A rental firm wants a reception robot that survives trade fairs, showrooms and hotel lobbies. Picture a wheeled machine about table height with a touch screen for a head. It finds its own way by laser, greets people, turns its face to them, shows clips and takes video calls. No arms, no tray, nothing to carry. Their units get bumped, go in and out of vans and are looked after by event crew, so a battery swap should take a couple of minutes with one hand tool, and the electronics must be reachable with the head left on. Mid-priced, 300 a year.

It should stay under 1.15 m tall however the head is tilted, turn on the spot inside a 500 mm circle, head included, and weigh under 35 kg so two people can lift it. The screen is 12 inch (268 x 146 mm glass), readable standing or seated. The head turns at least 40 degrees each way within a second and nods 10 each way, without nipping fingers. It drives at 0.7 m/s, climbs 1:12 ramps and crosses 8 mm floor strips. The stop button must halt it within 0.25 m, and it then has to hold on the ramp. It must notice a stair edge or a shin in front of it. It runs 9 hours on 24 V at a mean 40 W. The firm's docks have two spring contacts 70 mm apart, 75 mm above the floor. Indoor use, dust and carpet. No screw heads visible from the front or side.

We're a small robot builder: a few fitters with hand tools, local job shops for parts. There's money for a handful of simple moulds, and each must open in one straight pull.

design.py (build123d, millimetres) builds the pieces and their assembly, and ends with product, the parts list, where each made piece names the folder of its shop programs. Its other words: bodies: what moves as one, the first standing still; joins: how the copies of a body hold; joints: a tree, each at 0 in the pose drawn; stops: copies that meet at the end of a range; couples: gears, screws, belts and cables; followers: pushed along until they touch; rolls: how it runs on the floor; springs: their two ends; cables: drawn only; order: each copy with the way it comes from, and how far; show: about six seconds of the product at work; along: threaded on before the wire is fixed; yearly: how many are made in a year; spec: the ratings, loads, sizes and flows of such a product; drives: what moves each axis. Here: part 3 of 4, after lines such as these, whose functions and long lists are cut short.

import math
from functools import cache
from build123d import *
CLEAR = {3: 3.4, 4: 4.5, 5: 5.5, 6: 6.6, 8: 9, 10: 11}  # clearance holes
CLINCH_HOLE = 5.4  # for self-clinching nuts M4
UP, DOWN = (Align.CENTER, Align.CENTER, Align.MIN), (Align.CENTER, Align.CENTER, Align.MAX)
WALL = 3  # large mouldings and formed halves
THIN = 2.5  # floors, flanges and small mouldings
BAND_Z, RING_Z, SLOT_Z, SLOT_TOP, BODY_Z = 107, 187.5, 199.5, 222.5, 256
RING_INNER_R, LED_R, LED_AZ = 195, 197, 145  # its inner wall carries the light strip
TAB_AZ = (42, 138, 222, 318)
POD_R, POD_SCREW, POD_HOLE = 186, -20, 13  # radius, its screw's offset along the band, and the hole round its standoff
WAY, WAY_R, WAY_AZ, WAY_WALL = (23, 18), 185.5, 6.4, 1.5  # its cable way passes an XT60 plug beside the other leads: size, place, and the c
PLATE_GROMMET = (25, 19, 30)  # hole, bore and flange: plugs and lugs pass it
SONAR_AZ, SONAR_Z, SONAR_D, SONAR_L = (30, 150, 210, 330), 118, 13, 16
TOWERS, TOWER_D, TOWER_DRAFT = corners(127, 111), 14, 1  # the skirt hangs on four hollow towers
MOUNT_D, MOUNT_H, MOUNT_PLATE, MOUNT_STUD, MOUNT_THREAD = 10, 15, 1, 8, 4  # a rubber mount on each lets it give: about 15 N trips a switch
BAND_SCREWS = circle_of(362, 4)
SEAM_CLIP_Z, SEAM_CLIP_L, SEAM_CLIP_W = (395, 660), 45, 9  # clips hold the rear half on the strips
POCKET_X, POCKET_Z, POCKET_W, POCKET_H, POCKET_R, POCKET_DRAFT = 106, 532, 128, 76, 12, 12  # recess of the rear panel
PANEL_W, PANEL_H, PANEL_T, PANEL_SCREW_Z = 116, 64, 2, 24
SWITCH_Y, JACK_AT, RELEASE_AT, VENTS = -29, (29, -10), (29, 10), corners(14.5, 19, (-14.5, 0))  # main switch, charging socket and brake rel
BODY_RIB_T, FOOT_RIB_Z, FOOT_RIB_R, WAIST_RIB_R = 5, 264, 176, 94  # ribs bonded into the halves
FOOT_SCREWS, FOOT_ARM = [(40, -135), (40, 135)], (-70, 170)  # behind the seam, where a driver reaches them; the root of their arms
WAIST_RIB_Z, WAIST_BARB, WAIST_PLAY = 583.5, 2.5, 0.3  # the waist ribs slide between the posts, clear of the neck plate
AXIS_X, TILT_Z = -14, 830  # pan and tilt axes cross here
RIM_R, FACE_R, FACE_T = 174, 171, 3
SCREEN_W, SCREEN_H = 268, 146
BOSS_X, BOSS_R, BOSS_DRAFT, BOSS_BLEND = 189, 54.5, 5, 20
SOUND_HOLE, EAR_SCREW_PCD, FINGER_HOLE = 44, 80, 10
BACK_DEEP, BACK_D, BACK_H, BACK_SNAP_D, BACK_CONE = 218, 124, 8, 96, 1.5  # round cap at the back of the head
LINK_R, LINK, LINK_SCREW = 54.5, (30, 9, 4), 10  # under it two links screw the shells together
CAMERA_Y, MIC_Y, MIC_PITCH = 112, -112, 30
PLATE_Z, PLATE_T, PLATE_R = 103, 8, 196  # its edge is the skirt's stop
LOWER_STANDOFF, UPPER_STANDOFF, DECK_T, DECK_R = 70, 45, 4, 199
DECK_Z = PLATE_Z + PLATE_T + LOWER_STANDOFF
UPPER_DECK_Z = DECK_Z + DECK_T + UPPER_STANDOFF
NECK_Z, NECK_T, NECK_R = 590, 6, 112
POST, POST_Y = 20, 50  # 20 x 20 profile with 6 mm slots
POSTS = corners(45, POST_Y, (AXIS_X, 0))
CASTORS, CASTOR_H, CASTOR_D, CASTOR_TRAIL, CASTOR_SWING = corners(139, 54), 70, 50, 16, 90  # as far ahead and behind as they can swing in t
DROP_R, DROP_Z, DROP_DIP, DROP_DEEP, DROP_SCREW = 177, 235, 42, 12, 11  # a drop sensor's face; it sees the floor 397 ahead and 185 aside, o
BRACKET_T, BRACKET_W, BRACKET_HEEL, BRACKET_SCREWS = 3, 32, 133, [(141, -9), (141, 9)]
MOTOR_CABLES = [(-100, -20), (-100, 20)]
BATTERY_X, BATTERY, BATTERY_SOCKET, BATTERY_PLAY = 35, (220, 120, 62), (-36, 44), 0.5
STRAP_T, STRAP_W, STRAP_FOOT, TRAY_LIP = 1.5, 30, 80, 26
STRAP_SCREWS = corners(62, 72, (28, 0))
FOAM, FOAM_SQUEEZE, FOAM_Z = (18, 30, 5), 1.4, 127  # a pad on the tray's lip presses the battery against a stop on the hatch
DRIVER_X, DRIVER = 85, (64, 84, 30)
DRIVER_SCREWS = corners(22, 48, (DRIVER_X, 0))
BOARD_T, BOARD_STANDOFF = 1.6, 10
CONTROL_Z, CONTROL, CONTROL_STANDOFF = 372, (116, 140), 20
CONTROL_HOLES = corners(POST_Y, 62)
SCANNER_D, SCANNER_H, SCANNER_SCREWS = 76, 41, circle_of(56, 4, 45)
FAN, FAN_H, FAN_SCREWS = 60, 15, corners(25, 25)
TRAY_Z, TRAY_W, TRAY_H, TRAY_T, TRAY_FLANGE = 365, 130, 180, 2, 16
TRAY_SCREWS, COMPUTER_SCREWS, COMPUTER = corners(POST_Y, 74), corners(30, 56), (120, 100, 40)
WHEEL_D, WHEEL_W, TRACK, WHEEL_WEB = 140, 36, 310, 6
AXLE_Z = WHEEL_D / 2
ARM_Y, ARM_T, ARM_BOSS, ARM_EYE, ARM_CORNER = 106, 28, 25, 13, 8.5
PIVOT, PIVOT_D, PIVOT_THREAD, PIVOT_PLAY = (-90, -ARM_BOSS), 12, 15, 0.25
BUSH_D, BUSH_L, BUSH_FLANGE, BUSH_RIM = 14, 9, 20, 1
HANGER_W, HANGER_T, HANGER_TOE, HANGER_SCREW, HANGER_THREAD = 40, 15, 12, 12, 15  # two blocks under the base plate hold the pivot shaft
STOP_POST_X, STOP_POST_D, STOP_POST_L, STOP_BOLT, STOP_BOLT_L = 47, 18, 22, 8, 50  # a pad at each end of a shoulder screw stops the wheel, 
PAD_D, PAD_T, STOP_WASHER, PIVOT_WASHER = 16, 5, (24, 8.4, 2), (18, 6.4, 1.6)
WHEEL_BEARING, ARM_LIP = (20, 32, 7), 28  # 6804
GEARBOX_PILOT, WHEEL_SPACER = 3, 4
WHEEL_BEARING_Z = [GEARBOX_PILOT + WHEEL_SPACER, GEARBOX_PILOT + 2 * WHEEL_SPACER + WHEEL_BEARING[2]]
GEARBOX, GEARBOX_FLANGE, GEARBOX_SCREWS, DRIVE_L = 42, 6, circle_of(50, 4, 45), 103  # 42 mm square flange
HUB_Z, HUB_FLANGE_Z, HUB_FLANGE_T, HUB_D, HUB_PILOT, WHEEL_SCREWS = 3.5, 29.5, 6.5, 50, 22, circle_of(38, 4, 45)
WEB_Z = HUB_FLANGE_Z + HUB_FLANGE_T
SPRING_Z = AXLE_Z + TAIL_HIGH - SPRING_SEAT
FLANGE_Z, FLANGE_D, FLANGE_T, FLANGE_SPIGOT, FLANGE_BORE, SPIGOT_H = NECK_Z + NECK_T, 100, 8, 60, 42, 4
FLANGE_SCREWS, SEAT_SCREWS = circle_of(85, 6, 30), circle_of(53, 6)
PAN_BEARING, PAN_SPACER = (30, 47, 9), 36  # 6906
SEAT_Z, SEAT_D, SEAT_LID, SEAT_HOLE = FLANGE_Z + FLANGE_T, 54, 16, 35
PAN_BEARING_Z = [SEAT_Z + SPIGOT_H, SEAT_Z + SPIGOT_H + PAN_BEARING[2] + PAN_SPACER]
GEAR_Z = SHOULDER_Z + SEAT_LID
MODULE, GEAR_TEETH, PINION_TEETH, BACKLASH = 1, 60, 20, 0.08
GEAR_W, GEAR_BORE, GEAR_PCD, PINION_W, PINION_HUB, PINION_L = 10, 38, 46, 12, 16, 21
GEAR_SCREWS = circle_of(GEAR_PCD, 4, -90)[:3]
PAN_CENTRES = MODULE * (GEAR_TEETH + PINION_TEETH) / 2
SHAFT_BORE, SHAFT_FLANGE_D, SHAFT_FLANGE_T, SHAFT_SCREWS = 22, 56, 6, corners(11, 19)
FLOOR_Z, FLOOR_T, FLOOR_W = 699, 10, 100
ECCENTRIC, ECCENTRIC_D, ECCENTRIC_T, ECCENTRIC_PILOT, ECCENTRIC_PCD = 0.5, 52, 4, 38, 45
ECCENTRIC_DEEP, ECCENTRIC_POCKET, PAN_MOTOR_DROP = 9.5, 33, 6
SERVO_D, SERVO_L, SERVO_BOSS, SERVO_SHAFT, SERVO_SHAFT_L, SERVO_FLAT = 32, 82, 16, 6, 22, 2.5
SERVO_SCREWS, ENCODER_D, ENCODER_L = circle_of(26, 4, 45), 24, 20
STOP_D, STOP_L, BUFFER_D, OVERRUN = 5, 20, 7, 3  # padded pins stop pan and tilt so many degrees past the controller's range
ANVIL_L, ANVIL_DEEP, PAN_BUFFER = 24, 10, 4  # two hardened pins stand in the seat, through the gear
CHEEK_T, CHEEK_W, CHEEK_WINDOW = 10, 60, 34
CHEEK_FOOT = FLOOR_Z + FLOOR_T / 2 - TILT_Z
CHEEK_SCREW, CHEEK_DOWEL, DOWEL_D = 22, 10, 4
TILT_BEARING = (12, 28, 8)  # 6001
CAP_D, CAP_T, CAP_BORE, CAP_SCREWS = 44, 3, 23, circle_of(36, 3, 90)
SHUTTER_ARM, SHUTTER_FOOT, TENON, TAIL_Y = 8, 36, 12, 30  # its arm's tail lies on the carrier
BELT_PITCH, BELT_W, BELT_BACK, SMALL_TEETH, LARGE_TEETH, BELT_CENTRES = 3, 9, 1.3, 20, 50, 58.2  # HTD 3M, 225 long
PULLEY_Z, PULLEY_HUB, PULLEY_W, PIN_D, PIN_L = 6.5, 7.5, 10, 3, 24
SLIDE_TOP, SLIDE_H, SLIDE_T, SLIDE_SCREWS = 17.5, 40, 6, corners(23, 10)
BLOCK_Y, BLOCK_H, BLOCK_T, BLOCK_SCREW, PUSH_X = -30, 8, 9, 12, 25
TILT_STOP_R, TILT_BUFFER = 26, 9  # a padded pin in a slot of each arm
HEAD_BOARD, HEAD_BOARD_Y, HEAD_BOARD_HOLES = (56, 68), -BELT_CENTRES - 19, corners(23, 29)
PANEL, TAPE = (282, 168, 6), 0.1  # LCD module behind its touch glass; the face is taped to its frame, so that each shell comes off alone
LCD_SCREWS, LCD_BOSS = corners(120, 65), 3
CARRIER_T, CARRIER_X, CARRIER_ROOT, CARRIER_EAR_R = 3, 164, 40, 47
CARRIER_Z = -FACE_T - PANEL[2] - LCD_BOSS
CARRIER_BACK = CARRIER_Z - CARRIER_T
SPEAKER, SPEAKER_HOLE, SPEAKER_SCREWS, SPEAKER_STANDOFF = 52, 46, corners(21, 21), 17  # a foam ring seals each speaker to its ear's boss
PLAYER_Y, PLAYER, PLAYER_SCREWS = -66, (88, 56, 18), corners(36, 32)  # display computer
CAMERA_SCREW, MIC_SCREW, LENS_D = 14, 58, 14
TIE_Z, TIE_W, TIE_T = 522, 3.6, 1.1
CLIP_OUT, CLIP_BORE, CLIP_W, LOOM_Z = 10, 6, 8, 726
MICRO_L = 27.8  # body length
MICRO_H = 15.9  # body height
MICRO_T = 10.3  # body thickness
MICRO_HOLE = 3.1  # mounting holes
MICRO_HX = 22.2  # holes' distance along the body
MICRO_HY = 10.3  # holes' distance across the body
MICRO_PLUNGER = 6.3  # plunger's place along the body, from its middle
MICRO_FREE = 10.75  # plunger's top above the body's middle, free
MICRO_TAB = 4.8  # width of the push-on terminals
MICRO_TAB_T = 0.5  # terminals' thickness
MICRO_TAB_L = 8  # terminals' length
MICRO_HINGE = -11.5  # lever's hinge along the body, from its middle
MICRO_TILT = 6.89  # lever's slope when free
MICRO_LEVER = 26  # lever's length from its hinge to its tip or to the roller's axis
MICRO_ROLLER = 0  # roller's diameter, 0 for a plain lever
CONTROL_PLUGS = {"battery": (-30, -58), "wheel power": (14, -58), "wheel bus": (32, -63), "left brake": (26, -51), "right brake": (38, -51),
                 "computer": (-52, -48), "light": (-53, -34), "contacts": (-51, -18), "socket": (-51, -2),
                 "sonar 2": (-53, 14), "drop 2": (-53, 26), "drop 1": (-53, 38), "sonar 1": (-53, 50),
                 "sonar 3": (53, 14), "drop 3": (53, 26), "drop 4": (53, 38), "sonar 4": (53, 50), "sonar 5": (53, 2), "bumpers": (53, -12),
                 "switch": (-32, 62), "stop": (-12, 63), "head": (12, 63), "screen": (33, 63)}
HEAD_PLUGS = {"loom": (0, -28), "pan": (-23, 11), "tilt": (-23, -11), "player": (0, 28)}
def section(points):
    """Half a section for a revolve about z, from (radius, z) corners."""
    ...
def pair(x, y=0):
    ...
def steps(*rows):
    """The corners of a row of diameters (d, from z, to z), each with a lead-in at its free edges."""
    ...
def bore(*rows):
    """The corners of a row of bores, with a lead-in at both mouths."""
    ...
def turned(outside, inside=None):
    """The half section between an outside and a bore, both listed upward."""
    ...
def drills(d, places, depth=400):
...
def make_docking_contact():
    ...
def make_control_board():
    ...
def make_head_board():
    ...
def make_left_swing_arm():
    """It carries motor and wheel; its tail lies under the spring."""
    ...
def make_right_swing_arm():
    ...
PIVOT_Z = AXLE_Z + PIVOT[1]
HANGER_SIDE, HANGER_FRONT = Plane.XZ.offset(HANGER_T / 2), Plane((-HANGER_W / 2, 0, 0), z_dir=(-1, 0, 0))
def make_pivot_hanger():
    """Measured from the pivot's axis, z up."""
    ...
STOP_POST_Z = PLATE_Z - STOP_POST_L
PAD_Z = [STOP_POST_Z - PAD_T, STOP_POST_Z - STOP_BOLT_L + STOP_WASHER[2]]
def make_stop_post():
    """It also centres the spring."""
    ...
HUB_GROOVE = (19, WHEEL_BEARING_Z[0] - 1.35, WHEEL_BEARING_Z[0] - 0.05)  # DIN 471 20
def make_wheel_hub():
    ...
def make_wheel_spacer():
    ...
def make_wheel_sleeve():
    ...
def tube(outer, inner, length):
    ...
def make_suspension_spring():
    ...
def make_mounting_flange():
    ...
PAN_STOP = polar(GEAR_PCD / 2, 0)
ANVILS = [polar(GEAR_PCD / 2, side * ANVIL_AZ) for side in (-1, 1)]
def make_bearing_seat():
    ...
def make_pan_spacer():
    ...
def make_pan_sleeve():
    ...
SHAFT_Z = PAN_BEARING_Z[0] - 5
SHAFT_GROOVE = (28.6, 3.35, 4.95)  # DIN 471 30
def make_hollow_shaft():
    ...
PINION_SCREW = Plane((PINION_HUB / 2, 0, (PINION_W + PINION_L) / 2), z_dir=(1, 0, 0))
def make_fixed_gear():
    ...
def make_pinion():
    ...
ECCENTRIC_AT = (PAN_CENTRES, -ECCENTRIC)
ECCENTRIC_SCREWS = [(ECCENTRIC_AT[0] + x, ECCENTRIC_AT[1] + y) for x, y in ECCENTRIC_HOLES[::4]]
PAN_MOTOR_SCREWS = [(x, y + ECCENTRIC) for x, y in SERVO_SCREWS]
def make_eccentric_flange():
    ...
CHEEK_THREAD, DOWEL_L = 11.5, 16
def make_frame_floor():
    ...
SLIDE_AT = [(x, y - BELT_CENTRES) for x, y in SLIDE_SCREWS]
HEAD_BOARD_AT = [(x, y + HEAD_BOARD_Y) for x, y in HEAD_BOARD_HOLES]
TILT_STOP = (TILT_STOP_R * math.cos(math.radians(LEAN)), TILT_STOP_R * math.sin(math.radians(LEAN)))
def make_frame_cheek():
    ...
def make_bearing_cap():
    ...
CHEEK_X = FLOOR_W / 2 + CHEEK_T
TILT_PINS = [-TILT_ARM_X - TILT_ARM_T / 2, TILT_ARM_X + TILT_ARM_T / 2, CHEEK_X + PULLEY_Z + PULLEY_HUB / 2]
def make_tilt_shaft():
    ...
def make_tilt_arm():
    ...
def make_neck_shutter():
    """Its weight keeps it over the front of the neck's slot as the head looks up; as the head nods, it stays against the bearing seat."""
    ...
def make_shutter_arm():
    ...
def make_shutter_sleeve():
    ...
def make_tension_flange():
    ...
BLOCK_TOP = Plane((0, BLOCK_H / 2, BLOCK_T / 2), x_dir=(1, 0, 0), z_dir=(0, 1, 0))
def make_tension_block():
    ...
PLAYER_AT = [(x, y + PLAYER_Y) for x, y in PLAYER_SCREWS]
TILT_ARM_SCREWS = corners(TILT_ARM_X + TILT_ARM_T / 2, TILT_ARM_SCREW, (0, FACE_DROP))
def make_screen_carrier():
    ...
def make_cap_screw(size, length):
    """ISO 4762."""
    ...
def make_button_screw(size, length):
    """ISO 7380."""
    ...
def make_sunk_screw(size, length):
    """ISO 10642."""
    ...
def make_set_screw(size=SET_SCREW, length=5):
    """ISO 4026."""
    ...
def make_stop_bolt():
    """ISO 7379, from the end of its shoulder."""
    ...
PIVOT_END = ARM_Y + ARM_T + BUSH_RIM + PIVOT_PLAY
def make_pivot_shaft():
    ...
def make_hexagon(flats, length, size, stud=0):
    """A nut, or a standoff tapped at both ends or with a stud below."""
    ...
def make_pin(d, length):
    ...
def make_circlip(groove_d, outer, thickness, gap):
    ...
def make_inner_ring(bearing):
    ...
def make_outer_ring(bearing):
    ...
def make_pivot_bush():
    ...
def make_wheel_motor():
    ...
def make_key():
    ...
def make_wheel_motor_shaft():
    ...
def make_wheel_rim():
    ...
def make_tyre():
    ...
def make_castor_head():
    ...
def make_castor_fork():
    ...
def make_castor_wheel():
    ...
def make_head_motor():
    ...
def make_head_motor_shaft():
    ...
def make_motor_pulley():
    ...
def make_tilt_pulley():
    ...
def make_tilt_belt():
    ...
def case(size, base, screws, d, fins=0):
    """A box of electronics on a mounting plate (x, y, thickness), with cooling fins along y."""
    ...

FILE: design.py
@cache
def make_wheel_driver():
    return case(DRIVER, (DRIVER[0], DRIVER[1] + 22, 2), [(x - DRIVER_X, y) for x, y in DRIVER_SCREWS], CLEAR[4], fins=8)


@cache
def make_navigation_computer():
    return case(COMPUTER, (COMPUTER[0] - 40, COMPUTER[1] + 24, 3), COMPUTER_SCREWS, CLEAR[4], fins=14)


@cache
def make_display_computer():
    return case(PLAYER, (PLAYER[0], PLAYER[1] + 16, 3), PLAYER_SCREWS, CLEAR[3], fins=10)


@cache
def make_drop_sensor():
    return case((14, 14, DROP_DEEP), (2 * DROP_SCREW + 8, 14, 2.5), pair(DROP_SCREW), CLEAR[3])


@cache
def make_microphone_array():
    return case((3 * MIC_PITCH + 14, 12, -FACE_T - CARRIER_Z), (2 * MIC_SCREW + 8, 12, 3), pair(MIC_SCREW), CLEAR[3])


@cache
def make_camera():
    with BuildPart() as camera:
        add(case((20, 24, 7), (2 * CAMERA_SCREW + 8, 24, 3), pair(CAMERA_SCREW), CLEAR[3]))
        Cylinder(LENS_D / 2, -FACE_T - 0.3 - CARRIER_BACK, align=DOWN)
    return camera.part


@cache
def make_speaker():
    with BuildPart() as speaker:
        add(case((10, 10, 3), (SPEAKER, SPEAKER, 3), SPEAKER_SCREWS, CLEAR[3]))
        revolve(turned([(24, 0), (24, 3), (15, 13), (18, 13), (18, 25)]), Axis.Z)  # basket and magnet
        Cone(21, 6, 9, align=UP, mode=Mode.SUBTRACT)
    return speaker.part


@cache
def make_touch_screen():
    with BuildPart() as screen:
        with BuildSketch():
            RectangleRounded(SCREEN_W, SCREEN_H, 1.5)
        extrude(amount=-FACE_T - 1)
        with Locations(top(-FACE_T - TAPE)):
            Box(*PANEL[:2], PANEL[2] - TAPE, align=DOWN)
        with Locations(top(CARRIER_Z)), Locations(*LCD_SCREWS):
            Cylinder(4, LCD_BOSS, align=UP)
            Cylinder(1.5, 5, align=UP, mode=Mode.SUBTRACT)
    return screen.part


@cache
def make_battery():
    with BuildPart() as battery:
        Box(*BATTERY, align=UP)
        fillet(battery.edges(), 4)
        with Locations((BATTERY[0] / 2, *BATTERY_SOCKET)):  # XT60 socket
            Box(16, 16, 8)
    return battery.part


@cache
def make_foam_pad():
    with BuildPart() as pad:
        Box(*FOAM, align=UP)
    return pad.part


@cache
def make_scanner():
    with BuildPart() as scanner:
        revolve(turned([(SCANNER_D / 2, 0), (SCANNER_D / 2, 17), (35, 18), (34, SCANNER_H - 4), (30, SCANNER_H)]), Axis.Z)  # its beam turns 27 above the foot
        add(on(underside(0), drills(3, SCANNER_SCREWS, 6)), mode=Mode.SUBTRACT)
    return scanner.part


@cache
def make_sonar():
    with BuildPart() as sonar:
        revolve(turned(steps((SONAR_D, 0.6 - SONAR_L, 0.6))), Axis.Z)
    return sonar.part


MOUNT_NUT = 3.1  # radius of the closed bush in the rubber


@cache
def make_mount_stud():
    with BuildPart() as stud:
        revolve(turned([(MOUNT_D / 2 - 0.3, -MOUNT_PLATE), (MOUNT_D / 2 - 0.3, 0), (2, 0), (2, MOUNT_STUD - 0.5), (1.5, MOUNT_STUD)]), Axis.Z)
    return stud.part


@cache
def make_mount_nut():
    with BuildPart() as nut:
        revolve(turned([(MOUNT_D / 2 - 0.3, 0), (MOUNT_D / 2 - 0.3, MOUNT_PLATE), (MOUNT_NUT, MOUNT_PLATE), (MOUNT_NUT, MOUNT_THREAD + 1)],
                       [(2, 0), (2, MOUNT_THREAD), (0, MOUNT_THREAD), (0, MOUNT_THREAD + 1)]), Axis.Z)
    return nut.part


@cache
def make_mount_rubber():
    with BuildPart() as rubber:
        revolve(turned([(MOUNT_D / 2, MOUNT_PLATE), (MOUNT_D / 2, MOUNT_H - MOUNT_PLATE)]), Axis.Z)
        Cylinder(MOUNT_NUT + 0.02, MOUNT_THREAD + 1.02, align=UP, mode=Mode.SUBTRACT)
    return rubber.part


@cache
def make_micro_body():
    mid = MICRO_T / 2
    with BuildPart() as body:
        with Locations((0, 0, mid)):
            Box(MICRO_L, MICRO_H, MICRO_T)
        fillet(body.edges().filter_by(Axis.Z), 1)
        with Locations(*[(MICRO_HINGE, MICRO_H / 2 + 0.2, z) for z in (1.2, MICRO_T - 1.2)]):
            Box(3, 2, 2.4)  # ears that hold the lever's pin
        with Locations((MICRO_HINGE, MICRO_H / 2 + 0.25, mid)):
            Cylinder(0.8, MICRO_T - 2, mode=Mode.SUBTRACT)
        with Locations(*[(s * MICRO_HX / 2, -s * MICRO_HY / 2, mid) for s in (-1, 1)]):
            Cylinder(MICRO_HOLE / 2, MICRO_T, mode=Mode.SUBTRACT)
        with Locations((0, 0, MICRO_T)):
            Box(14, 8, 0.5, mode=Mode.SUBTRACT)  # the sunk field for the ratings
        with Locations(Location((MICRO_PLUNGER, MICRO_H / 2, mid), (90, 0, 0))):
            Cylinder(2, 12, mode=Mode.SUBTRACT)
        with Locations((-9, -MICRO_H / 2 - MICRO_TAB_L / 2 + 0.5, mid)):
            Box(MICRO_TAB_T, MICRO_TAB_L + 1, MICRO_TAB)  # common
        with Locations(*[(MICRO_L / 2 + MICRO_TAB_L / 2 - 0.5, y, mid) for y in (4.5, -1.5)]):
            Box(MICRO_TAB_L + 1, MICRO_TAB_T, MICRO_TAB)  # normally closed, normally open
        with Locations(Location((-9, -MICRO_H / 2 - MICRO_TAB_L + 3, mid), (0, 90, 0))):
            Cylinder(0.8, 3, mode=Mode.SUBTRACT)
        with Locations(Location((MICRO_L / 2 + MICRO_TAB_L - 3, 1.5, mid), (90, 0, 0))):
            Cylinder(0.8, 9, mode=Mode.SUBTRACT)
    return body.part


@cache
def make_micro_lever():
    hinge, mid = MICRO_H / 2 + 0.25, MICRO_T / 2
    with BuildPart() as lever:
        with Locations((MICRO_HINGE, hinge, mid)):
            Cylinder(0.7, MICRO_T - 2.2)  # the pin that it swings on
        with Locations(Location((MICRO_HINGE, hinge, mid), (0, 0, MICRO_TILT))):
            with Locations((MICRO_LEVER / 2, 0.65, 0)):
                Box(MICRO_LEVER, 0.5, 4.4)
            if MICRO_ROLLER:
                with Locations(*[(MICRO_LEVER, 0.4 + MICRO_ROLLER / 4 + 0.5, z) for z in (-1.95, 1.95)]):
                    Box(3, MICRO_ROLLER / 2 + 1, 0.5)  # cheeks
                with Locations((MICRO_LEVER, 1.2 + MICRO_ROLLER / 2, 0)):
                    Cylinder(MICRO_ROLLER / 2, 3.2)  # the roller, which turns on its rivet
                    Cylinder(0.8, 5)
        with Locations(Location((MICRO_PLUNGER, MICRO_FREE + 0.1, mid), (90, 0, 0))):
            Cylinder(1.5, 4, align=(Align.CENTER, Align.CENTER, Align.MIN))  # the plunger, which goes down with the lever
    return lever.part


EYELET_HOLE = 5.3  # hole in the ring
EYELET_B = 8  # ring's outer diameter
EYELET_T = 0.75  # ring thickness
EYELET_F = 7  # from the stud's axis to the sleeve
EYELET_H = 10  # sleeve length
EYELET_BARREL = 3.3  # barrel's outer diameter; its bore is BARREL - 2 T
EYELET_BARRELL = 4.8  # barrel length
EYELET_SLEEVE = 4.3  # sleeve diameter before crimping

@cache
def make_eyelet_terminal():
    with BuildPart() as terminal:
        with BuildSketch():
            Circle(EYELET_B / 2)
            with Locations((EYELET_F / 2 - 0.1, 0)):
                Rectangle(EYELET_F - 0.2, 0.85 * EYELET_BARREL)  # the neck, which runs into the barrel
            Circle(EYELET_HOLE / 2, mode=Mode.SUBTRACT)
        extrude(amount=EYELET_T)
        with BuildSketch(Plane.YZ.offset(EYELET_F - 0.8)):
            with Locations((0, EYELET_BARREL / 2)):
                Circle(EYELET_BARREL / 2)
                Circle(EYELET_BARREL / 2 - EYELET_T, mode=Mode.SUBTRACT)
        extrude(amount=EYELET_BARRELL)
    return terminal.part


@cache
def make_eyelet_sleeve():
    with BuildPart() as sleeve:
        with BuildSketch(Plane.YZ.offset(EYELET_F)):
            with Locations((0, EYELET_BARREL / 2)):
                Circle(EYELET_SLEEVE / 2)
                Circle(EYELET_BARREL / 2 + 0.03, mode=Mode.SUBTRACT)
        extrude(amount=EYELET_H)
        fillet(sleeve.edges().filter_by(GeomType.CIRCLE).group_by(Axis.X)[-1].sort_by(SortBy.RADIUS)[-1], 0.2)
    return sleeve.part


@cache
def make_light_strip():
    with BuildPart() as strip:
        revolve(section([(LED_R + 0.16, 0), (LED_R + 1.6, 0), (LED_R + 1.5, 6), (LED_R + 0.03, 6)]), Axis.Z, 357.6)
    return strip.part


@cache
def make_fan():
    with BuildPart() as fan:
        add(case((FAN, FAN, FAN_H), (FAN, FAN, FAN_H), FAN_SCREWS, CLEAR[4]))
        add(on(top(FAN_H), drills(CLEAR[4], FAN_SCREWS) + drills(FAN - 3, [(0, 0)])), mode=Mode.SUBTRACT)
        Cylinder(13, FAN_H - 1, align=UP)
        for angle in (0, 90):
            Box(FAN - 1, 3, 2, rotation=(0, 0, angle), align=UP)
        with PolarLocations(19, 7), Locations((0, 0, 8.5)):
            Box(16, 13, 1, rotation=(40, 0, 0))
    return fan.part


@cache
def make_grommet(hole, inside, flange, panel):
    with BuildPart() as grommet:
        lip = [(hole / 2 - 0.8, -2), (hole / 2 + 0.7, -0.5), (hole / 2 + 0.7, 0), (hole / 2, 0), (hole / 2, panel)]
        revolve(turned(lip + steps((flange, panel, panel + 2)), bore((inside, -2, panel + 2))), Axis.Z)
    return grommet.part


@cache
def make_clinch_nut():
    with BuildPart() as nut:
        revolve(turned([(CLINCH_HOLE / 2, -0.9), (CLINCH_HOLE / 2, 0), (3.95, 0), (3.95, 2)], [(2, -0.9), (2, 2)]), Axis.Z)
    return nut.part


@cache
def make_cable_tie(inside=6):
    """Drawn shut round a post and the leads on its inner side."""
    with BuildPart() as tie:
        with BuildSketch(), Locations((0, -inside / 2)):
            RectangleRounded(POST + 2 * TIE_T, POST + inside + 2 * TIE_T, 1.5 + TIE_T)
            with Locations((-POST / 2 - 2.5, 0)):
                Rectangle(4, 6)  # its head
            RectangleRounded(POST, POST + inside, 1.5, mode=Mode.SUBTRACT)
        extrude(amount=TIE_W / 2, both=True)
    return tie.part


@cache
def make_cable_clip():
    with BuildPart() as clip:
        with BuildSketch(Plane.XZ):
            Rectangle(16, 1.5, align=UP[1:])
            Rectangle(3, CLIP_OUT, align=UP[1:])
            with Locations((0, CLIP_OUT)):
                Circle(CLIP_BORE / 2 + 1.2)
                Circle(CLIP_BORE / 2, mode=Mode.SUBTRACT)
                Rectangle(3, CLIP_BORE, align=UP[1:], mode=Mode.SUBTRACT)
        extrude(amount=CLIP_W / 2, both=True)
    return clip.part


@cache
def make_slot_nut():
    with BuildPart() as nut:
        with BuildSketch(Plane.XZ):
            edge = [(3, -0.4), (3, -1.8), (5.2, -1.8), (5.2, -3.8), (3.8, -5.2)]
            Polygon(*edge[::-1], *[(-x, z) for x, z in edge], align=None)
        extrude(amount=7.5, both=True)
        with Locations((0, 5, -5)):  # a sprung ball keeps it at its height
            Sphere(1.5)
        add(drills(4, [(0, 0)]), mode=Mode.SUBTRACT)
    return nut.part


@cache
def make_stop_button_body():
    with BuildPart() as body:
        revolve(turned([(11, -13), (11, 0), (14.75, 0), (14.75, 10), (13.5, 11)], [(0, -13), (0, 5), (9.15, 5), (9.15, 11)]), Axis.Z)
    return body.part


@cache
def make_stop_button_head():
    with BuildPart() as head:
        revolve(turned([(9, 10.2), (9, 20), (15, 20), (15, 39)]), Axis.Z)
        fillet(head.edges().group_by(Axis.Z)[-1], 9)
    return head.part


@cache
def make_stop_button_contacts():
    with BuildPart() as contacts:
        with Locations(top(-13)):
            Box(29.5, 29.5, 6, align=DOWN)
        with Locations(top(-19)), GridLocations(10, 0, 2, 1):
            Box(9.7, 38, 28, align=DOWN)
    return contacts.part


@cache
def make_main_switch():
    with BuildPart() as switch:
        Box(15, 21, 2, align=UP)
        Box(12.7, 19, 11, align=DOWN)
        with BuildSketch(Plane.YZ):
            Polygon((-8.3, 2), (8.3, 2), (8.3, 5.1), (0, 3.2), (-8.3, 3), align=None)  # rocker
        extrude(amount=5, both=True)
        for side in (-1, 1):
            with BuildSketch(Plane.YZ):
                Polygon(*[(side * 9.4, -8), (side * 10.1, -PANEL_T - 0.05), (side * 9.4, -PANEL_T - 0.05)][::side], align=None)  # catch
            extrude(amount=3, both=True)
            with Locations((0, side * 3.5, -11)):
                Box(4.8, 0.8, 6.1, align=DOWN)
    return switch.part


@cache
def make_charging_socket():
    with BuildPart() as socket:
        revolve(turned([(3.25, -13), (3.25, -8), (4, -8), (4, 0), (5, 0), (5, 2)], [(0, -13), (0, 1), (1.05, 1), (1.05, -7), (2.8, -7), (2.8, 2)]), Axis.Z)
    return socket.part


RELEASE_BARREL = 12  # barrel thread, major diameter
RELEASE_HEAD = 14  # head diameter
RELEASE_HEAD_H = 1.5  # head height
RELEASE_BUTTON = 9  # button diameter
RELEASE_RAISE = 0.3  # how far the button stands above the head
RELEASE_TRAVEL = 1.5  # button travel
RELEASE_THREAD_L = 12  # threaded length behind the panel's front
RELEASE_DEPTH = 18  # depth behind the panel's front, without the tabs
RELEASE_TABS = [[-2.5, 0], [2.5, 0]]  # tabs' places, x and y
RELEASE_TAB_L = 5  # tab length
RELEASE_NUT = 14  # nut across flats
RELEASE_PANEL = 2  # panel thickness for which the nut is drawn
RELEASE_RING = []  # diameter of the light ring, on lit sizes


@cache
def make_release_body():
    with BuildPart() as body:
        with Locations((0, 0, RELEASE_HEAD_H / 2)):
            Cylinder(RELEASE_HEAD / 2, RELEASE_HEAD_H)
        chamfer(body.edges().sort_by(Axis.Z)[-1], 0.8)
        with Locations((0, 0, -RELEASE_THREAD_L / 2)):
            Cylinder(RELEASE_BARREL / 2, RELEASE_THREAD_L)
        with Locations((0, 0, -RELEASE_DEPTH / 2)):
            Cylinder(RELEASE_BARREL / 2 - 1, RELEASE_DEPTH)  # plastic switch block
        with Locations(*[(x, y, -RELEASE_DEPTH - RELEASE_TAB_L / 2) for x, y in RELEASE_TABS]):
            Box(0.5, 2.2 if RELEASE_BARREL < 14 else 2.8, RELEASE_TAB_L)
        with Locations(*[Location((x, y, -RELEASE_DEPTH - RELEASE_TAB_L + 2), (0, 90, 0)) for x, y in RELEASE_TABS]):
            Cylinder(0.6, 1, mode=Mode.SUBTRACT)
        for ring in RELEASE_RING:  # light ring round the button
            with Locations((0, 0, RELEASE_HEAD_H)):
                Cylinder(ring / 2, 0.5, mode=Mode.SUBTRACT)
        with Locations((0, 0, RELEASE_HEAD_H - 2.6 - RELEASE_TRAVEL)):
            Cylinder(RELEASE_BUTTON / 2 + 0.1, 9, align=(Align.CENTER, Align.CENTER, Align.MIN), mode=Mode.SUBTRACT)
    return body.part


@cache
def make_release_button():
    with BuildPart() as button:
        with Locations((0, 0, RELEASE_HEAD_H - 2.5)):
            Cylinder(RELEASE_BUTTON / 2, 2.5 + RELEASE_RAISE, align=(Align.CENTER, Align.CENTER, Align.MIN))
        fillet(button.edges().sort_by(Axis.Z)[-1], 0.25)
    return button.part


@cache
def make_release_nut():
    with BuildPart() as nut:
        with BuildSketch(Plane.XY.offset(-RELEASE_PANEL)):
            RegularPolygon(RELEASE_NUT / 2, 6, major_radius=False)
            Circle(RELEASE_BARREL / 2 + 0.04, mode=Mode.SUBTRACT)
        extrude(amount=-3)
    return nut.part


# ======== Where the pieces stand

FLIP = Rot(180, 0, 0)


def seats(frames, places, z=0, turn=Location()):
    """A place on each frame (one or several) for each (x, y), at height z."""
    return [frame * Pos(x, y, z) * turn for frame in (frames if isinstance(frames, list) else [frames]) for x, y in places]


WORLD, ORIGIN = Location(), [(0, 0)]
DRIVES = [Plane((0, side * ARM_Y, AXLE_Z), x_dir=(-side, 0, 0), z_dir=(0, side, 0)).location for side in (-1, 1)]
PIVOT_AT = Pos(PIVOT[0], 0, PIVOT_Z) * Plane.XZ.location
PIVOT_ENDS = [PIVOT_AT * turn * Pos(0, 0, PIVOT_END) for turn in (WORLD, FLIP)]
BUSHES = [end * at for end in PIVOT_ENDS for at in (Pos(0, 0, -PIVOT_PLAY - BUSH_RIM), Pos(0, 0, -PIVOT_PLAY - BUSH_RIM - ARM_T) * FLIP)]
HANGER_AT = [Pos(x, y, PIVOT_Z) for x, y in HANGERS]
CONTACT_NUT_H, LOCK_NUT_H = 4.7, 2.5
CONTACT_LUGS = seats(CONTACTS, ORIGIN, -WALL - 0.03 - CONTACT_NUT_H, Rot(0, 180, 0))
CASTOR_AT = seats(WORLD, CASTORS, CASTOR_H)
BATTERY_AT = Pos(BATTERY_X, 0, PLATE_TOP + STRAP_T)
DROP_SEATS = [at * Pos(0, 0, FRAME_Z) * DROP_SEAT.location for at in BRACKETS]
TRAY = radial(POST / 2 - POSTS[0][0], 0, TRAY_Z).location
POST_BACK = POSTS[-1][0] + POST / 2
CONTROL_SEAT, PANEL_SEAT = (radial(POST_BACK, 180, z).location for z in (CONTROL_Z, POCKET_Z))
CONTROL_AT = CONTROL_SEAT * Pos(0, 0, CONTROL_STANDOFF)
PANEL_STANDOFF = POCKET_X - WALL - PANEL_T - POST_BACK
PANEL_FACE = REAR_PANEL.offset(-WALL).location
PAN = Pos(AXIS_X, 0, 0)
ECCENTRIC_SEAT = PAN * Pos(*ECCENTRIC_AT, FLOOR_Z + FLOOR_T)
PAN_MOTOR = ECCENTRIC_SEAT * Pos(0, ECCENTRIC, -PAN_MOTOR_DROP)
MESH = Rot(0, 0, 180 / PINION_TEETH)
PINION_AT = PAN * Pos(PAN_CENTRES, 0, GEAR_Z - (PINION_W - GEAR_W) / 2) * MESH
LEFT, RIGHT = CHEEKS = [Plane((AXIS_X, side * CHEEK_X, TILT_Z), x_dir=(-side, 0, 0), z_dir=(0, side, 0)).location for side in (-1, 1)]
TILT_MOTOR = LEFT * Pos(0, -BELT_CENTRES, 0)
BLOCK_AT = LEFT * Pos(0, BLOCK_Y, 0)
PUSH_L = 20
PUSH_HEAD = SLIDE_TOP - BELT_CENTRES + PUSH_L - BLOCK_Y - BLOCK_H / 2
HEAD_BOARD_SEAT = RIGHT * Pos(0, HEAD_BOARD_Y, BOARD_STANDOFF)
TILT_AXIS = Plane(TILT.origin, x_dir=TILT.z_dir, z_dir=(0, -1, 0)).location
SHUTTER_AT = Pos(TILT.origin) * Plane.XZ.location
SET_SCREW_TOP = Plane((SERVO_FLAT + 5, 0, 0), z_dir=(1, 0, 0)).location
BEHIND = FACE * Pos(0, 0, CARRIER_BACK) * Rot(0, 180, 0)
EAR_PLATES = [FACE * ear_face(CARRIER_X - CARRIER_T, side).location for side in (1, -1)]
SPEAKER_Z = CARRIER_T + SPEAKER_STANDOFF + 3
SPEAKERS = [at * Pos(0, 0, SPEAKER_Z) * FLIP for at in EAR_PLATES]
CLINCH_NUTS = (seats(TRAY, COMPUTER_SCREWS, 0, FLIP) + seats(EAR_PLATES, EAR_SCREWS, 0, FLIP)
               + seats(LUGS.location, LUG_SCREWS, -STRAP_T, FLIP) + seats(PANEL_FACE, COVER_SCREWS, -PANEL_T, FLIP))
SEAM_CLIPS = [[seam_frame(z, side).offset(-BODY_RIB_T / 2).location for side in (-1, 1)] for z in SEAM_CLIP_Z]
PAN_STOP_AT = PAN * Pos(*PAN_STOP, FLOOR_Z - SHAFT_FLANGE_T - PAN_BUFFER)
TILT_STOPS = [cheek * Pos(*at, -STOP_L - 0.5) for cheek, at in zip(CHEEKS, pair(*TILT_STOP))]
CLIPS = [Plane((AXIS_X - CHEEK_W / 2, CHEEK_X - CHEEK_T / 2, LOOM_Z), x_dir=(0, 0, 1), z_dir=(-1, 0, 0)).location,
         *[Plane((AXIS_X - CHEEK_W / 2 + 8, side * FLOOR_W / 2, LOOM_Z + 22), x_dir=(-side, 0, 0), z_dir=(0, -side, 0)).location for side in (-1, 1)]]

if __name__ == "__main__":
    assembly = Compound(children=[
        Pos(0, 0, PLATE_Z) * make_base_plate(),  # Base plate
        *[at * make_grommet(*PLATE_GROMMET, PLATE_T) for at in seats(WORLD, PLATE_CABLES, PLATE_Z)],  # Plate grommet
        *[at * make_castor_post() for at in CASTOR_AT],  # Castor post
        *[at * make_sunk_screw(10, 20) for at in seats(WORLD, CASTORS, PLATE_TOP)],  # Castor screw, thread lock
        *[at * make_castor_head() for at in CASTOR_AT],  # Castor head
        *[at * make_castor_fork() for at in CASTOR_AT],  # Castor fork
        *[at * make_castor_wheel() for at in CASTOR_AT],  # Castor wheel
        *[at * make_pivot_hanger() for at in HANGER_AT],  # Pivot hanger
        *[at * make_cap_screw(6, 20) for at in seats(WORLD, HANGER_SCREWS, PLATE_TOP)],  # Hanger screw, thread lock
        PIVOT_AT * make_pivot_shaft(),  # Pivot shaft
        *[at * HANGER_FRONT.offset(PIVOT_D / 2 + 10 - HANGER_W / 2).location * make_set_screw(6, 10) for at in HANGER_AT],  # Pivot set screw, thread lock
        *[at * tube(*PIVOT_WASHER) for at in PIVOT_ENDS],  # Pivot washer
        *[at * make_button_screw(6, 12) for at in seats(PIVOT_ENDS, ORIGIN, PIVOT_WASHER[2])],  # Pivot screw, thread lock
        *[at * make_stop_post() for at in seats(WORLD, STOP_POSTS, STOP_POST_Z)],  # Stop post
        *[at * make_cap_screw(6, 16) for at in seats(WORLD, STOP_POSTS, PLATE_TOP)],  # Stop post screw, thread lock
        *[at * make_stop_bolt() for at in seats(WORLD, STOP_POSTS, STOP_POST_Z, FLIP)],  # Stop bolt, thread lock
        *[at * tube(PAD_D, STOP_BOLT - 0.2, PAD_T) for z in PAD_Z for at in seats(WORLD, STOP_POSTS, z)],  # Stop pad
        *[at * tube(*STOP_WASHER) for at in seats(WORLD, STOP_POSTS, STOP_POST_Z - STOP_BOLT_L)],  # Stop washer
        *[at * make_suspension_spring() for at in seats(WORLD, SPRINGS, SPRING_Z)],  # Suspension spring
        DRIVES[0] * make_left_swing_arm(),  # Left swing arm
        DRIVES[1] * make_right_swing_arm(),  # Right swing arm
        *[at * make_pivot_bush() for at in BUSHES],  # Pivot bush
        *[at * make_micro_body() for at in BUMPER_SWITCHES],  # Bumper switch
        *[at * make_micro_lever() for at in BUMPER_SWITCHES],  # Bumper lever
        *[at * make_cap_screw(3, 16) for at in seats(WORLD, BUMPER_SCREWS, PLATE_Z - MICRO_T, FLIP)],  # Bumper switch screw
        *[at * make_mount_stud() for at in seats(WORLD, TOWERS, PLATE_Z)],  # Mount stud
        *[at * make_mount_rubber() for at in seats(WORLD, TOWERS, TOWER_TOP)],  # Mount rubber
        *[at * make_mount_nut() for at in seats(WORLD, TOWERS, TOWER_TOP)],  # Mount nut
        *[at * make_inner_ring(WHEEL_BEARING) for drive in DRIVES for at in [drive * Pos(0, 0, z) for z in WHEEL_BEARING_Z]],  # Wheel bearing inner ring
        *[at * make_outer_ring(WHEEL_BEARING) for drive in DRIVES for at in [drive * Pos(0, 0, z) for z in WHEEL_BEARING_Z]],  # Wheel bearing outer ring
        *[at * make_wheel_spacer() for drive in DRIVES for at in [drive * Pos(0, 0, z - WHEEL_SPACER) for z in WHEEL_BEARING_Z]],  # Wheel spacer
        *[at * make_wheel_sleeve() for at in seats(DRIVES, ORIGIN, WHEEL_BEARING_Z[1] - WHEEL_SPACER)],  # Wheel sleeve
        *[at * make_wheel_hub() for at in DRIVES],  # Wheel hub
        *[at * make_circlip(19, 23.4, 1.2, 3.6) for at in seats(DRIVES, ORIGIN, HUB_GROOVE[1] + 0.1, Rot(0, 0, 180))],  # Hub circlip
        *[at * make_wheel_motor() for at in DRIVES],  # Wheel motor
        *[at * make_wheel_motor_shaft() for at in DRIVES],  # Wheel motor shaft
        *[at * make_key() for at in DRIVES],  # Key
        *[at * make_cap_screw(3, 12) for at in seats(DRIVES, GEARBOX_SCREWS, -GEARBOX_FLANGE, FLIP)],  # Wheel motor screw, thread lock
        *[at * make_wheel_rim() for at in seats(DRIVES, ORIGIN, WEB_Z)],  # Wheel rim
        *[at * make_tyre() for at in seats(DRIVES, ORIGIN, WEB_Z)],  # Tyre
        *[at * make_cap_screw(5, 12) for at in seats(DRIVES, WHEEL_SCREWS, WEB_Z + WHEEL_WEB)],  # Wheel screw, thread lock
        Pos(0, 0, PLATE_TOP) * make_battery_tray(),  # Battery tray
        BATTERY_AT * make_battery(),  # Battery
        *[Pos(x, 0, PLATE_TOP + STRAP_T) * make_battery_strap() for x, _ in STRAP_SCREWS[::2]],  # Battery strap
        *[at * make_cap_screw(4, 8) for at in seats(WORLD, STRAP_SCREWS, PLATE_TOP + 2 * STRAP_T)],  # Battery strap screw
        make_battery_hatch(),  # Battery hatch
        FOAM_SEAT.location * make_foam_pad(),  # Foam pad
        *[at * make_button_screw(4, 8) for at in seats(LUGS.location, LUG_SCREWS, WALL)],  # Hatch screw
        *[at * make_hexagon(10, LOWER_STANDOFF, 6) for at in seats(WORLD, in_pods(0), PLATE_TOP)],  # Lower standoff
        *[at * make_cap_screw(6, 20) for at in seats(WORLD, in_pods(0), PLATE_Z, FLIP)],  # Lower standoff screw
        Pos(0, 0, DECK_Z) * make_sensor_deck(),  # Sensor deck
        Pos(0, 0, DECK_Z + DECK_T) * make_scanner(),  # Laser scanner
        *[at * make_button_screw(3, 8) for at in seats(WORLD, SCANNER_SCREWS, DECK_Z, FLIP)],  # Scanner screw
        *[at * make_hexagon(10, UPPER_STANDOFF, 6, 14) for at in seats(WORLD, in_pods(0), DECK_Z + DECK_T)],  # Upper standoff
        make_lower_band(),  # Lower band
        *[at * make_button_screw(4, 8) for at in seats(WORLD, BAND_SCREWS, RING_Z)],  # Band screw
        *[at * make_sonar() for at in SONARS],  # Sonar
        make_light_ring(),  # Light ring
        Pos(0, 0, SLOT_Z - THIN) * make_slot_liner(),  # Slot liner
        Pos(0, 0, RING_Z + THIN + 0.5) * Rot(0, 0, LED_AZ + 179.2) * make_light_strip(),  # Light strip
        make_upper_band(),  # Upper band
        *[at * make_cap_screw(4, 25) for at in seats(WORLD, in_pods(POD_SCREW), SLOT_Z + THIN)],  # Pod screw
        Pos(0, 0, UPPER_DECK_Z) * make_upper_deck(),  # Upper deck
        *[at * make_cap_screw(6, 16) for at in seats(WORLD, in_pods(0), FRAME_Z)],  # Upper deck screw
        Pos(AXIS_X, 0, FRAME_Z) * make_fan(),  # Fan
        *[at * make_cap_screw(4, 20) for at in seats(PAN, FAN_SCREWS, FRAME_Z + FAN_H)],  # Fan screw
        *[at * Pos(0, 0, FRAME_Z) * make_drop_sensor_bracket() for at in BRACKETS],  # Drop sensor bracket
        *[at * make_button_screw(4, 8) for at in seats(WORLD, BRACKET_AT, FRAME_Z + BRACKET_T)],  # Bracket screw
        *[at * make_drop_sensor() for at in DROP_SEATS],  # Drop sensor
        *[at * make_button_screw(3, 6) for at in seats(DROP_SEATS, pair(DROP_SCREW), 2.5)],  # Drop sensor screw
        Pos(DRIVER_X, 0, FRAME_Z) * make_wheel_driver(),  # Wheel driver
        *[at * make_cap_screw(4, 6) for at in seats(WORLD, DRIVER_SCREWS, FRAME_Z + 2)],  # Wheel driver screw
        *[at * make_post() for at in seats(WORLD, POSTS, FRAME_Z)],  # Post
        *[at * make_button_screw(5, 16) for at in seats(WORLD, POSTS, UPPER_DECK_Z, FLIP)],  # Lower post screw
        *[at * make_slot_nut() for at in seats(TRAY, TRAY_SCREWS) + seats(CONTROL_SEAT, CONTROL_HOLES) + seats(PANEL_SEAT, PANEL_SCREWS)],  # Slot nut
        TRAY * make_electronics_tray(),  # Electronics tray
        *[at * make_button_screw(4, 8) for at in seats(TRAY, TRAY_SCREWS, TRAY_T)],  # Tray screw
        TRAY * Pos(0, 0, TRAY_T) * make_navigation_computer(),  # Navigation computer
        *[at * make_button_screw(4, 8) for at in seats(TRAY, COMPUTER_SCREWS, TRAY_T + 3)],  # Computer screw
        *[at * make_clinch_nut() for at in CLINCH_NUTS],  # Clinch nut
        *[at * make_hexagon(8, CONTROL_STANDOFF, 4, 6) for at in seats(CONTROL_SEAT, CONTROL_HOLES)],  # Control board standoff
        CONTROL_AT * make_control_board(),  # Control board
        *[at * make_button_screw(4, 8) for at in seats(CONTROL_AT, CONTROL_HOLES, BOARD_T)],  # Control board screw
        Pos(*POSTS[3], TIE_Z) * make_cable_tie(),  # Cable tie
        *[at * make_hexagon(8, PANEL_STANDOFF, 4, 6) for at in seats(PANEL_SEAT, PANEL_SCREWS)],  # Panel standoff
        *[at * make_hexagon(7, FOOT_RIB_Z - FRAME_Z, 4, 6) for at in seats(WORLD, FOOT_SCREWS, FRAME_Z)],  # Foot standoff
        Pos(0, 0, NECK_Z) * make_neck_plate(),  # Neck plate
        *[at * make_sunk_screw(5, 16) for at in seats(WORLD, POSTS, FLANGE_Z)],  # Upper post screw
        PAN * Pos(0, 0, FLANGE_Z) * make_mounting_flange(),  # Mounting flange
        *[at * make_cap_screw(5, 12) for at in seats(PAN, FLANGE_SCREWS, NECK_Z, FLIP)],  # Flange screw
        PAN * Pos(0, 0, SEAT_Z) * make_bearing_seat(),  # Bearing seat
        *[at * make_cap_screw(3, 20) for at in seats(PAN, SEAT_SCREWS, FLANGE_Z - SPIGOT_H, FLIP)],  # Seat screw
        *[PAN * Pos(0, 0, z) * make_inner_ring(PAN_BEARING) for z in PAN_BEARING_Z],  # Pan bearing inner ring
        *[PAN * Pos(0, 0, z) * make_outer_ring(PAN_BEARING) for z in PAN_BEARING_Z],  # Pan bearing outer ring
        PAN * Pos(0, 0, PAN_BEARING_Z[1] - PAN_SPACER) * make_pan_spacer(),  # Pan spacer
        PAN * Pos(0, 0, PAN_BEARING_Z[1] - PAN_SPACER) * make_pan_sleeve(),  # Pan sleeve
        PAN * Pos(0, 0, GEAR_Z) * make_fixed_gear(),  # Fixed gear
        *[at * make_cap_screw(3, 16) for at in seats(PAN, GEAR_SCREWS, GEAR_Z + GEAR_W)],  # Gear screw
        PAN * Pos(0, 0, SHAFT_Z) * make_hollow_shaft(),  # Hollow shaft
        PAN * Pos(0, 0, SHAFT_Z + SHAFT_GROOVE[1] + 0.1) * make_circlip(28.6, 34.6, 1.5, 4),  # Pan circlip
        *[at * make_pin(STOP_D, ANVIL_L) for at in seats(PAN, ANVILS, GEAR_Z - ANVIL_DEEP)],  # Fixed stop pin
        PAN_STOP_AT * make_pin(STOP_D, STOP_L),  # Pan stop pin
        PAN_STOP_AT * tube(BUFFER_D, STOP_D - 0.1, PAN_BUFFER),  # Pan stop buffer
        PAN * Pos(0, 0, FLOOR_Z) * make_frame_floor(),  # Frame floor
        *[at * make_cap_screw(4, 16) for at in seats(PAN, SHAFT_SCREWS, FLOOR_Z + FLOOR_T)],  # Floor screw, thread lock
        ECCENTRIC_SEAT * make_eccentric_flange(),  # Eccentric flange
        *[at * make_cap_screw(3, 12) for at in seats(PAN, ECCENTRIC_SCREWS, FLOOR_Z + FLOOR_T + ECCENTRIC_T)],  # Eccentric screw
        *[at * make_head_motor() for at in (PAN_MOTOR * FLIP, TILT_MOTOR)],  # Head motor
        *[at * make_head_motor_shaft() for at in (PAN_MOTOR * MESH * FLIP, TILT_MOTOR)],  # Head motor shaft
        *[at * make_sunk_screw(3, 8) for at in seats(ECCENTRIC_SEAT, PAN_MOTOR_SCREWS, -ECCENTRIC_DEEP, FLIP)],  # Pan motor screw
        PINION_AT * make_pinion(),  # Pinion
        *[at * SET_SCREW_TOP * make_set_screw() for at in (PINION_AT * Pos(0, 0, PINION_SCREW.origin.Z), TILT_MOTOR * Pos(0, 0, PULLEY_Z + PULLEY_HUB / 2))],  # Set screw, thread lock
        *[at * make_frame_cheek() for at in CHEEKS],  # Frame cheek
        *[at * make_pin(DOWEL_D, DOWEL_L) for at in seats(CHEEKS, pair(CHEEK_DOWEL, CHEEK_FOOT), -CHEEK_T - DOWEL_L / 2)],  # Cheek dowel
        *[at * make_cap_screw(4, 20) for at in seats(CHEEKS, pair(CHEEK_SCREW, CHEEK_FOOT))],  # Cheek screw
        *[at * make_inner_ring(TILT_BEARING) for at in seats(CHEEKS, ORIGIN, -CHEEK_T)],  # Tilt bearing inner ring
        *[at * make_outer_ring(TILT_BEARING) for at in seats(CHEEKS, ORIGIN, -CHEEK_T)],  # Tilt bearing outer ring
        *[at * make_bearing_cap() for at in CHEEKS],  # Bearing cap
        *[at * make_cap_screw(3, 12) for at in seats(CHEEKS, CAP_SCREWS, CAP_T)],  # Bearing cap screw
        TILT_AXIS * make_tilt_shaft(),  # Tilt shaft
        SHUTTER_AT * make_shutter_sleeve(),  # Shutter sleeve
        SHUTTER_AT * Pos(0, 0, -SHUTTER_ARM / 2) * make_shutter_arm(),  # Shutter arm
        SHUTTER_AT * make_neck_shutter(),  # Neck shutter
        TILT_MOTOR * make_tension_flange(),  # Tension flange
        *[at * make_sunk_screw(3, 10) for at in seats(TILT_MOTOR, SERVO_SCREWS, SLIDE_T)],  # Tilt motor screw

        *[at * make_cap_screw(3, 12) for at in seats(LEFT, SLIDE_AT, SLIDE_T)],  # Tension flange screw
        BLOCK_AT * make_tension_block(),  # Tension block
        *[at * make_button_screw(4, 16) for at in seats(BLOCK_AT, pair(BLOCK_SCREW), BLOCK_T)],  # Tension block screw
        *[at * make_cap_screw(4, PUSH_L) for at in seats(BLOCK_AT * BLOCK_TOP.location, pair(PUSH_X), PUSH_HEAD)],  # Tension screw
        *[at * make_hexagon(7, 3.2, 4) for at in seats(BLOCK_AT * BLOCK_TOP.location, pair(PUSH_X))],  # Tension lock nut
        TILT_MOTOR * Pos(0, 0, PULLEY_Z) * make_motor_pulley(),  # Motor pulley
        TILT_AXIS * Pos(0, 0, CHEEK_X + PULLEY_Z) * make_tilt_pulley(),  # Tilt pulley
        LEFT * Pos(0, 0, PULLEY_Z + PULLEY_HUB + 1.5) * make_tilt_belt(),  # Tilt belt
        *[TILT_AXIS * Pos(0, 0, z) * make_tilt_arm() for z in TILT_PINS[:2]],  # Tilt arm
        *[TILT_AXIS * Pos(-PIN_L / 2, 0, z) * Rot(0, 90, 0) * tube(PIN_D, PIN_D - 1.2, PIN_L) for z in TILT_PINS],  # Spring pin
        *[at * make_pin(STOP_D, STOP_L) for at in TILT_STOPS],  # Tilt stop pin
        *[at * tube(BUFFER_D, STOP_D - 0.1, TILT_BUFFER) for at in TILT_STOPS],  # Tilt stop buffer
        *[at * make_cable_clip() for at in CLIPS],  # Cable clip
        *[at * make_hexagon(5.5, BOARD_STANDOFF, 3, 6) for at in seats(RIGHT, HEAD_BOARD_AT)],  # Head board standoff
        HEAD_BOARD_SEAT * make_head_board(),  # Head board
        *[at * make_button_screw(3, 6) for at in seats(HEAD_BOARD_SEAT, HEAD_BOARD_HOLES, BOARD_T)],  # Head board screw
        FACE * make_screen_carrier(),  # Screen carrier
        *[at * make_button_screw(4, 8) for at in seats(FACE, TILT_ARM_SCREWS, CARRIER_Z)],  # Carrier screw, thread lock
        *[at * make_hexagon(5.5, SPEAKER_STANDOFF, 3, 6) for at in seats(EAR_PLATES, SPEAKER_SCREWS, CARRIER_T)],  # Speaker standoff
        *[at * make_speaker() for at in SPEAKERS],  # Speaker
        *[at * make_button_screw(3, 8) for at in seats(EAR_PLATES, SPEAKER_SCREWS, SPEAKER_Z)],  # Speaker screw
        *[at * tube(SPEAKER, SOUND_HOLE + 1, 3) for at in seats(EAR_PLATES, ORIGIN, SPEAKER_Z)],  # Speaker gasket
        BEHIND * Pos(0, CAMERA_Y, 0) * make_camera(),  # Camera
        *[at * make_button_screw(3, 6) for at in seats(BEHIND, pair(CAMERA_SCREW, CAMERA_Y), 3)],  # Camera screw
        BEHIND * Pos(0, PLAYER_Y, 0) * make_display_computer(),  # Display computer
        *[at * make_button_screw(3, 6) for at in seats(BEHIND, PLAYER_AT, 3)],  # Display computer screw
        FACE * Pos(0, MIC_Y, CARRIER_Z) * make_microphone_array(),  # Microphone array
        *[at * make_button_screw(3, 6) for at in seats(FACE, pair(MIC_SCREW, MIC_Y), CARRIER_Z + 3)],  # Microphone screw
        FACE * make_touch_screen(),  # Touch screen
        *[at * make_button_screw(3, 6) for at in seats(BEHIND, LCD_SCREWS)],  # Screen screw
        FACE * make_left_head_shell(),  # Left head shell
        FACE * make_right_head_shell(),  # Right head shell
        *[at * make_button_screw(4, 8) for at in seats(EAR_PLATES, EAR_SCREWS, CARRIER_T + THIN)],  # Head shell screw
        *[FACE * at * make_shell_link() for at in seats(LINK_SEATS, ORIGIN, -WALL - LINK[2] - 0.02)],  # Shell link
        *[FACE * at * make_sunk_screw(3, 8) for at in seats(LINK_SEATS, pair(LINK_SCREW), -0.04)],  # Link screw
        *[FACE * ear_face(BOSS_X, side).location * make_ear() for side in (1, -1)],  # Ear
        FACE * BACK.offset((BACK_D - BACK_SNAP_D) / 2 * BACK_SLOPE).location * make_back_cap(),  # Back cap
        FACE * make_face_plate(),  # Face plate
        make_front_half(),  # Front half
        Pos(0, 0, FOOT_RIB_Z) * make_front_foot_rib(),  # Front foot rib
        *[at * make_button_screw(4, 12) for at in seats(WORLD, FOOT_SCREWS, FOOT_RIB_Z + BODY_RIB_T)],  # Foot rib screw
        Pos(0, 0, WAIST_RIB_Z) * make_front_waist_rib(),  # Front waist rib
        make_left_seam_strip(),  # Left seam strip
        make_right_seam_strip(),  # Right seam strip
        make_rear_half(),  # Rear half
        Pos(0, 0, FOOT_RIB_Z) * make_rear_foot_rib(),  # Rear foot rib
        Pos(0, 0, WAIST_RIB_Z) * make_rear_waist_rib(),  # Rear waist rib
        *[at * make_lower_seam_clip() for at in SEAM_CLIPS[0]],  # Lower seam clip
        *[at * make_upper_seam_clip() for at in SEAM_CLIPS[1]],  # Upper seam clip
        *[at * make_button_screw(4, 10) for at in seats(PANEL_FACE, COVER_SCREWS, WALL)],  # Rear half screw
        PANEL_FACE * Pos(0, 0, -PANEL_T) * make_rear_panel(),  # Rear panel
        *[at * make_button_screw(4, 8) for at in seats(PANEL_FACE, PANEL_SCREWS)],  # Rear panel screw
        PANEL_FACE * make_stop_button_body(),  # Stop button body
        PANEL_FACE * make_stop_button_head(),  # Stop button head
        PANEL_FACE * Pos(0, 0, -PANEL_T - 6) * tube(29, 22, 6),  # Stop button nut
        PANEL_FACE * make_stop_button_contacts(),  # Stop button contacts
        PANEL_FACE * Pos(SWITCH_Y, 0, 0) * make_main_switch(),  # Main switch
        PANEL_FACE * Pos(JACK_AT) * make_charging_socket(),  # Charging socket
        PANEL_FACE * Pos(*JACK_AT, -PANEL_T - 4) * make_hexagon(13, 4, 8),  # Socket nut
        PANEL_FACE * Pos(RELEASE_AT) * make_release_body(),  # Release button body
        PANEL_FACE * Pos(RELEASE_AT) * make_release_button(),  # Release button
        PANEL_FACE * Pos(RELEASE_AT) * make_release_nut(),  # Release button nut
        make_skirt(),  # Skirt
        *[at * make_cap_screw(4, 6) for at in seats(WORLD, TOWERS, TOWER_TOP - THIN, FLIP)],  # Skirt screw, nylon patch
        LOW_SONAR * make_sonar(),  # Low sonar
        *[at * make_docking_contact() for at in CONTACTS],  # Docking contact
        *[at * make_hexagon(8, CONTACT_NUT_H, 5) for at in seats(CONTACTS, ORIGIN, -WALL - 0.03, FLIP)],  # Contact nut
        *[at * make_eyelet_terminal() for at in CONTACT_LUGS],  # Contact lug
        *[at * make_eyelet_sleeve() for at in CONTACT_LUGS],  # Lug sleeve
        *[at * make_hexagon(8, LOCK_NUT_H, 5) for at in seats(CONTACT_LUGS, ORIGIN, EYELET_T)],  # Lug nut
    ])


# ======== Wiring, all

def cable(d, finish, *way):
    """A cable along straight runs with rounded corners; a body's name carries the corners that follow it."""
    places = []
    for item in way:
        if isinstance(item, str):
            body = item
        else:
            places.append((body, Vector(item)))
    runs = [(b - a).normalized() for (_, a), (_, b) in zip(places, places[1:])]
    through = [(*places[0], runs[0])]
    for (body, corner), before, after in zip(places[1:], runs, runs[1:]):
        reach = BEND * d * math.tan(math.radians(before.get_angle(after)) / 2)
        through += [(body, corner - before * reach, before), (body, corner + after * reach, after)]
    through.append((*places[-1], runs[-1]))
    return {"d": d, "finish": finish, "through": [[body, list(at), list(way)] for body, at, way in through]}


def spots(frame, *points):
    return [(frame * Pos(*point)).position for point in points]


def plug(name, out, aside=(0, 0)):
    """Out of a plug of the control board, and so far from the board."""
    x, y, _ = Vector(CONTROL_PLUGS[name]) + aside
    return spots(CONTROL_AT, (x, y, PLUG_H), (x, y, out))


def down_the_side(name, out, y, z, aside=(0, 0)):
    """Out of a plug, sideways past the board's edge to y, and down to z."""
    pin, corner = plug(name, out, aside)
    return [pin, corner, (corner.X, y, corner.Z), (corner.X, y, z)]


def head_plug(name, y):
    """Out of a plug of the head board, and sideways to y."""
    return spots(HEAD_BOARD_SEAT, (*HEAD_PLUGS[name], PLUG_H), (*HEAD_PLUGS[name], y - HEAD_BOARD_SEAT.position.Y))


def down_pod(k, along, out, z, run=0):
    """Through a pod's cable way, so far off its middle, down to height z; a run leads away past the standoff."""
    way = [(0, POD_TOP, 0), (0, z, 0)] + [(0, z, -run)] * bool(run)
    return spots(radial(WAY_R + out, TAB_AZ[k] + WAY_AZ, 0).location * Pos(along, 0, 0), *way)


def to_underside(k, along, out, z, aside, low):
    """Down a front pod to height z, over to that side's grommet and, so far off its middle, down to the height low."""
    x, y, _ = Vector(MOTOR_CABLES[k > 0]) + aside
    return [*down_pod(k, along, out, z, 40), (x, y, z), (x, y, low)]


def to_sonar(k):
    corner, end = spots(SONARS[k], (0, 0, -SONAR_L - 20), (0, 0, 0.6 - SONAR_L))
    return [corner + (0, 0, 20), corner, end]


def to_drop_sensor(k):
    return spots(DROP_SEATS[k], (0, 0, -24), (0, 0, 0))


def to_driver(name, y, z):
    """Out of a plug at the foot of the control board, and into the back of the wheel driver."""
    pin, corner = plug(name, 85)
    return [pin, corner, (corner.X, y, z), (DRIVER_X + DRIVER[0] / 2, y, z)]


def to_panel(y, z, deep):
    return spots(PANEL_FACE, (y, z, -deep - 20), (y, z, -deep))


def to_computer(side, z):
    return spots(TRAY, *[(-side * (COMPUTER[0] / 2 + more), z, COMPUTER[2] / 2) for more in (28, 0)])


def to_player(x, y, way):
    """Into the display computer's rim at (x, y) from its middle, coming from the side that way points to."""
    return spots(FACE, *[(x + more * way[0], PLAYER_Y + y + more * way[1], CARRIER_BACK - 9) for more in (way[2], 0)])


def round_tilt_shaft(x):
    """From a clip on the neck, behind the tilt shaft and over it: the loop takes up the tilt."""
    return [*spots(TILT.location, (x, -22, -25)), "head", *spots(TILT.location, (x, 25, -25))]


BEND, PLUG_H = 3.15, 5  # bend radius in diameters; a cable's end above its board
POWER, SIGNAL, RED = "black rubber", "grey rubber", "red rubber"
TWIN = (RED, -1), (POWER, 1)
DRIVER_Z, POD_TOP = FRAME_Z + 14, FRAME_Z + 11
PLAYER_X, PLAYER_TOP = PLAYER[0] / 2, PLAYER[1] / 2
MOTOR_END = (0, 0, -SERVO_L - ENCODER_L)
TO_COMMON_TAB, TO_CLOSED_TAB = [(2.5, -75, 0), (2.5, -24.1, 0)], [(5, -75, 0), (5, -36, 0), (42, -22, 0), (42, -3.7, 0), (33.4, -3.7, 0)]
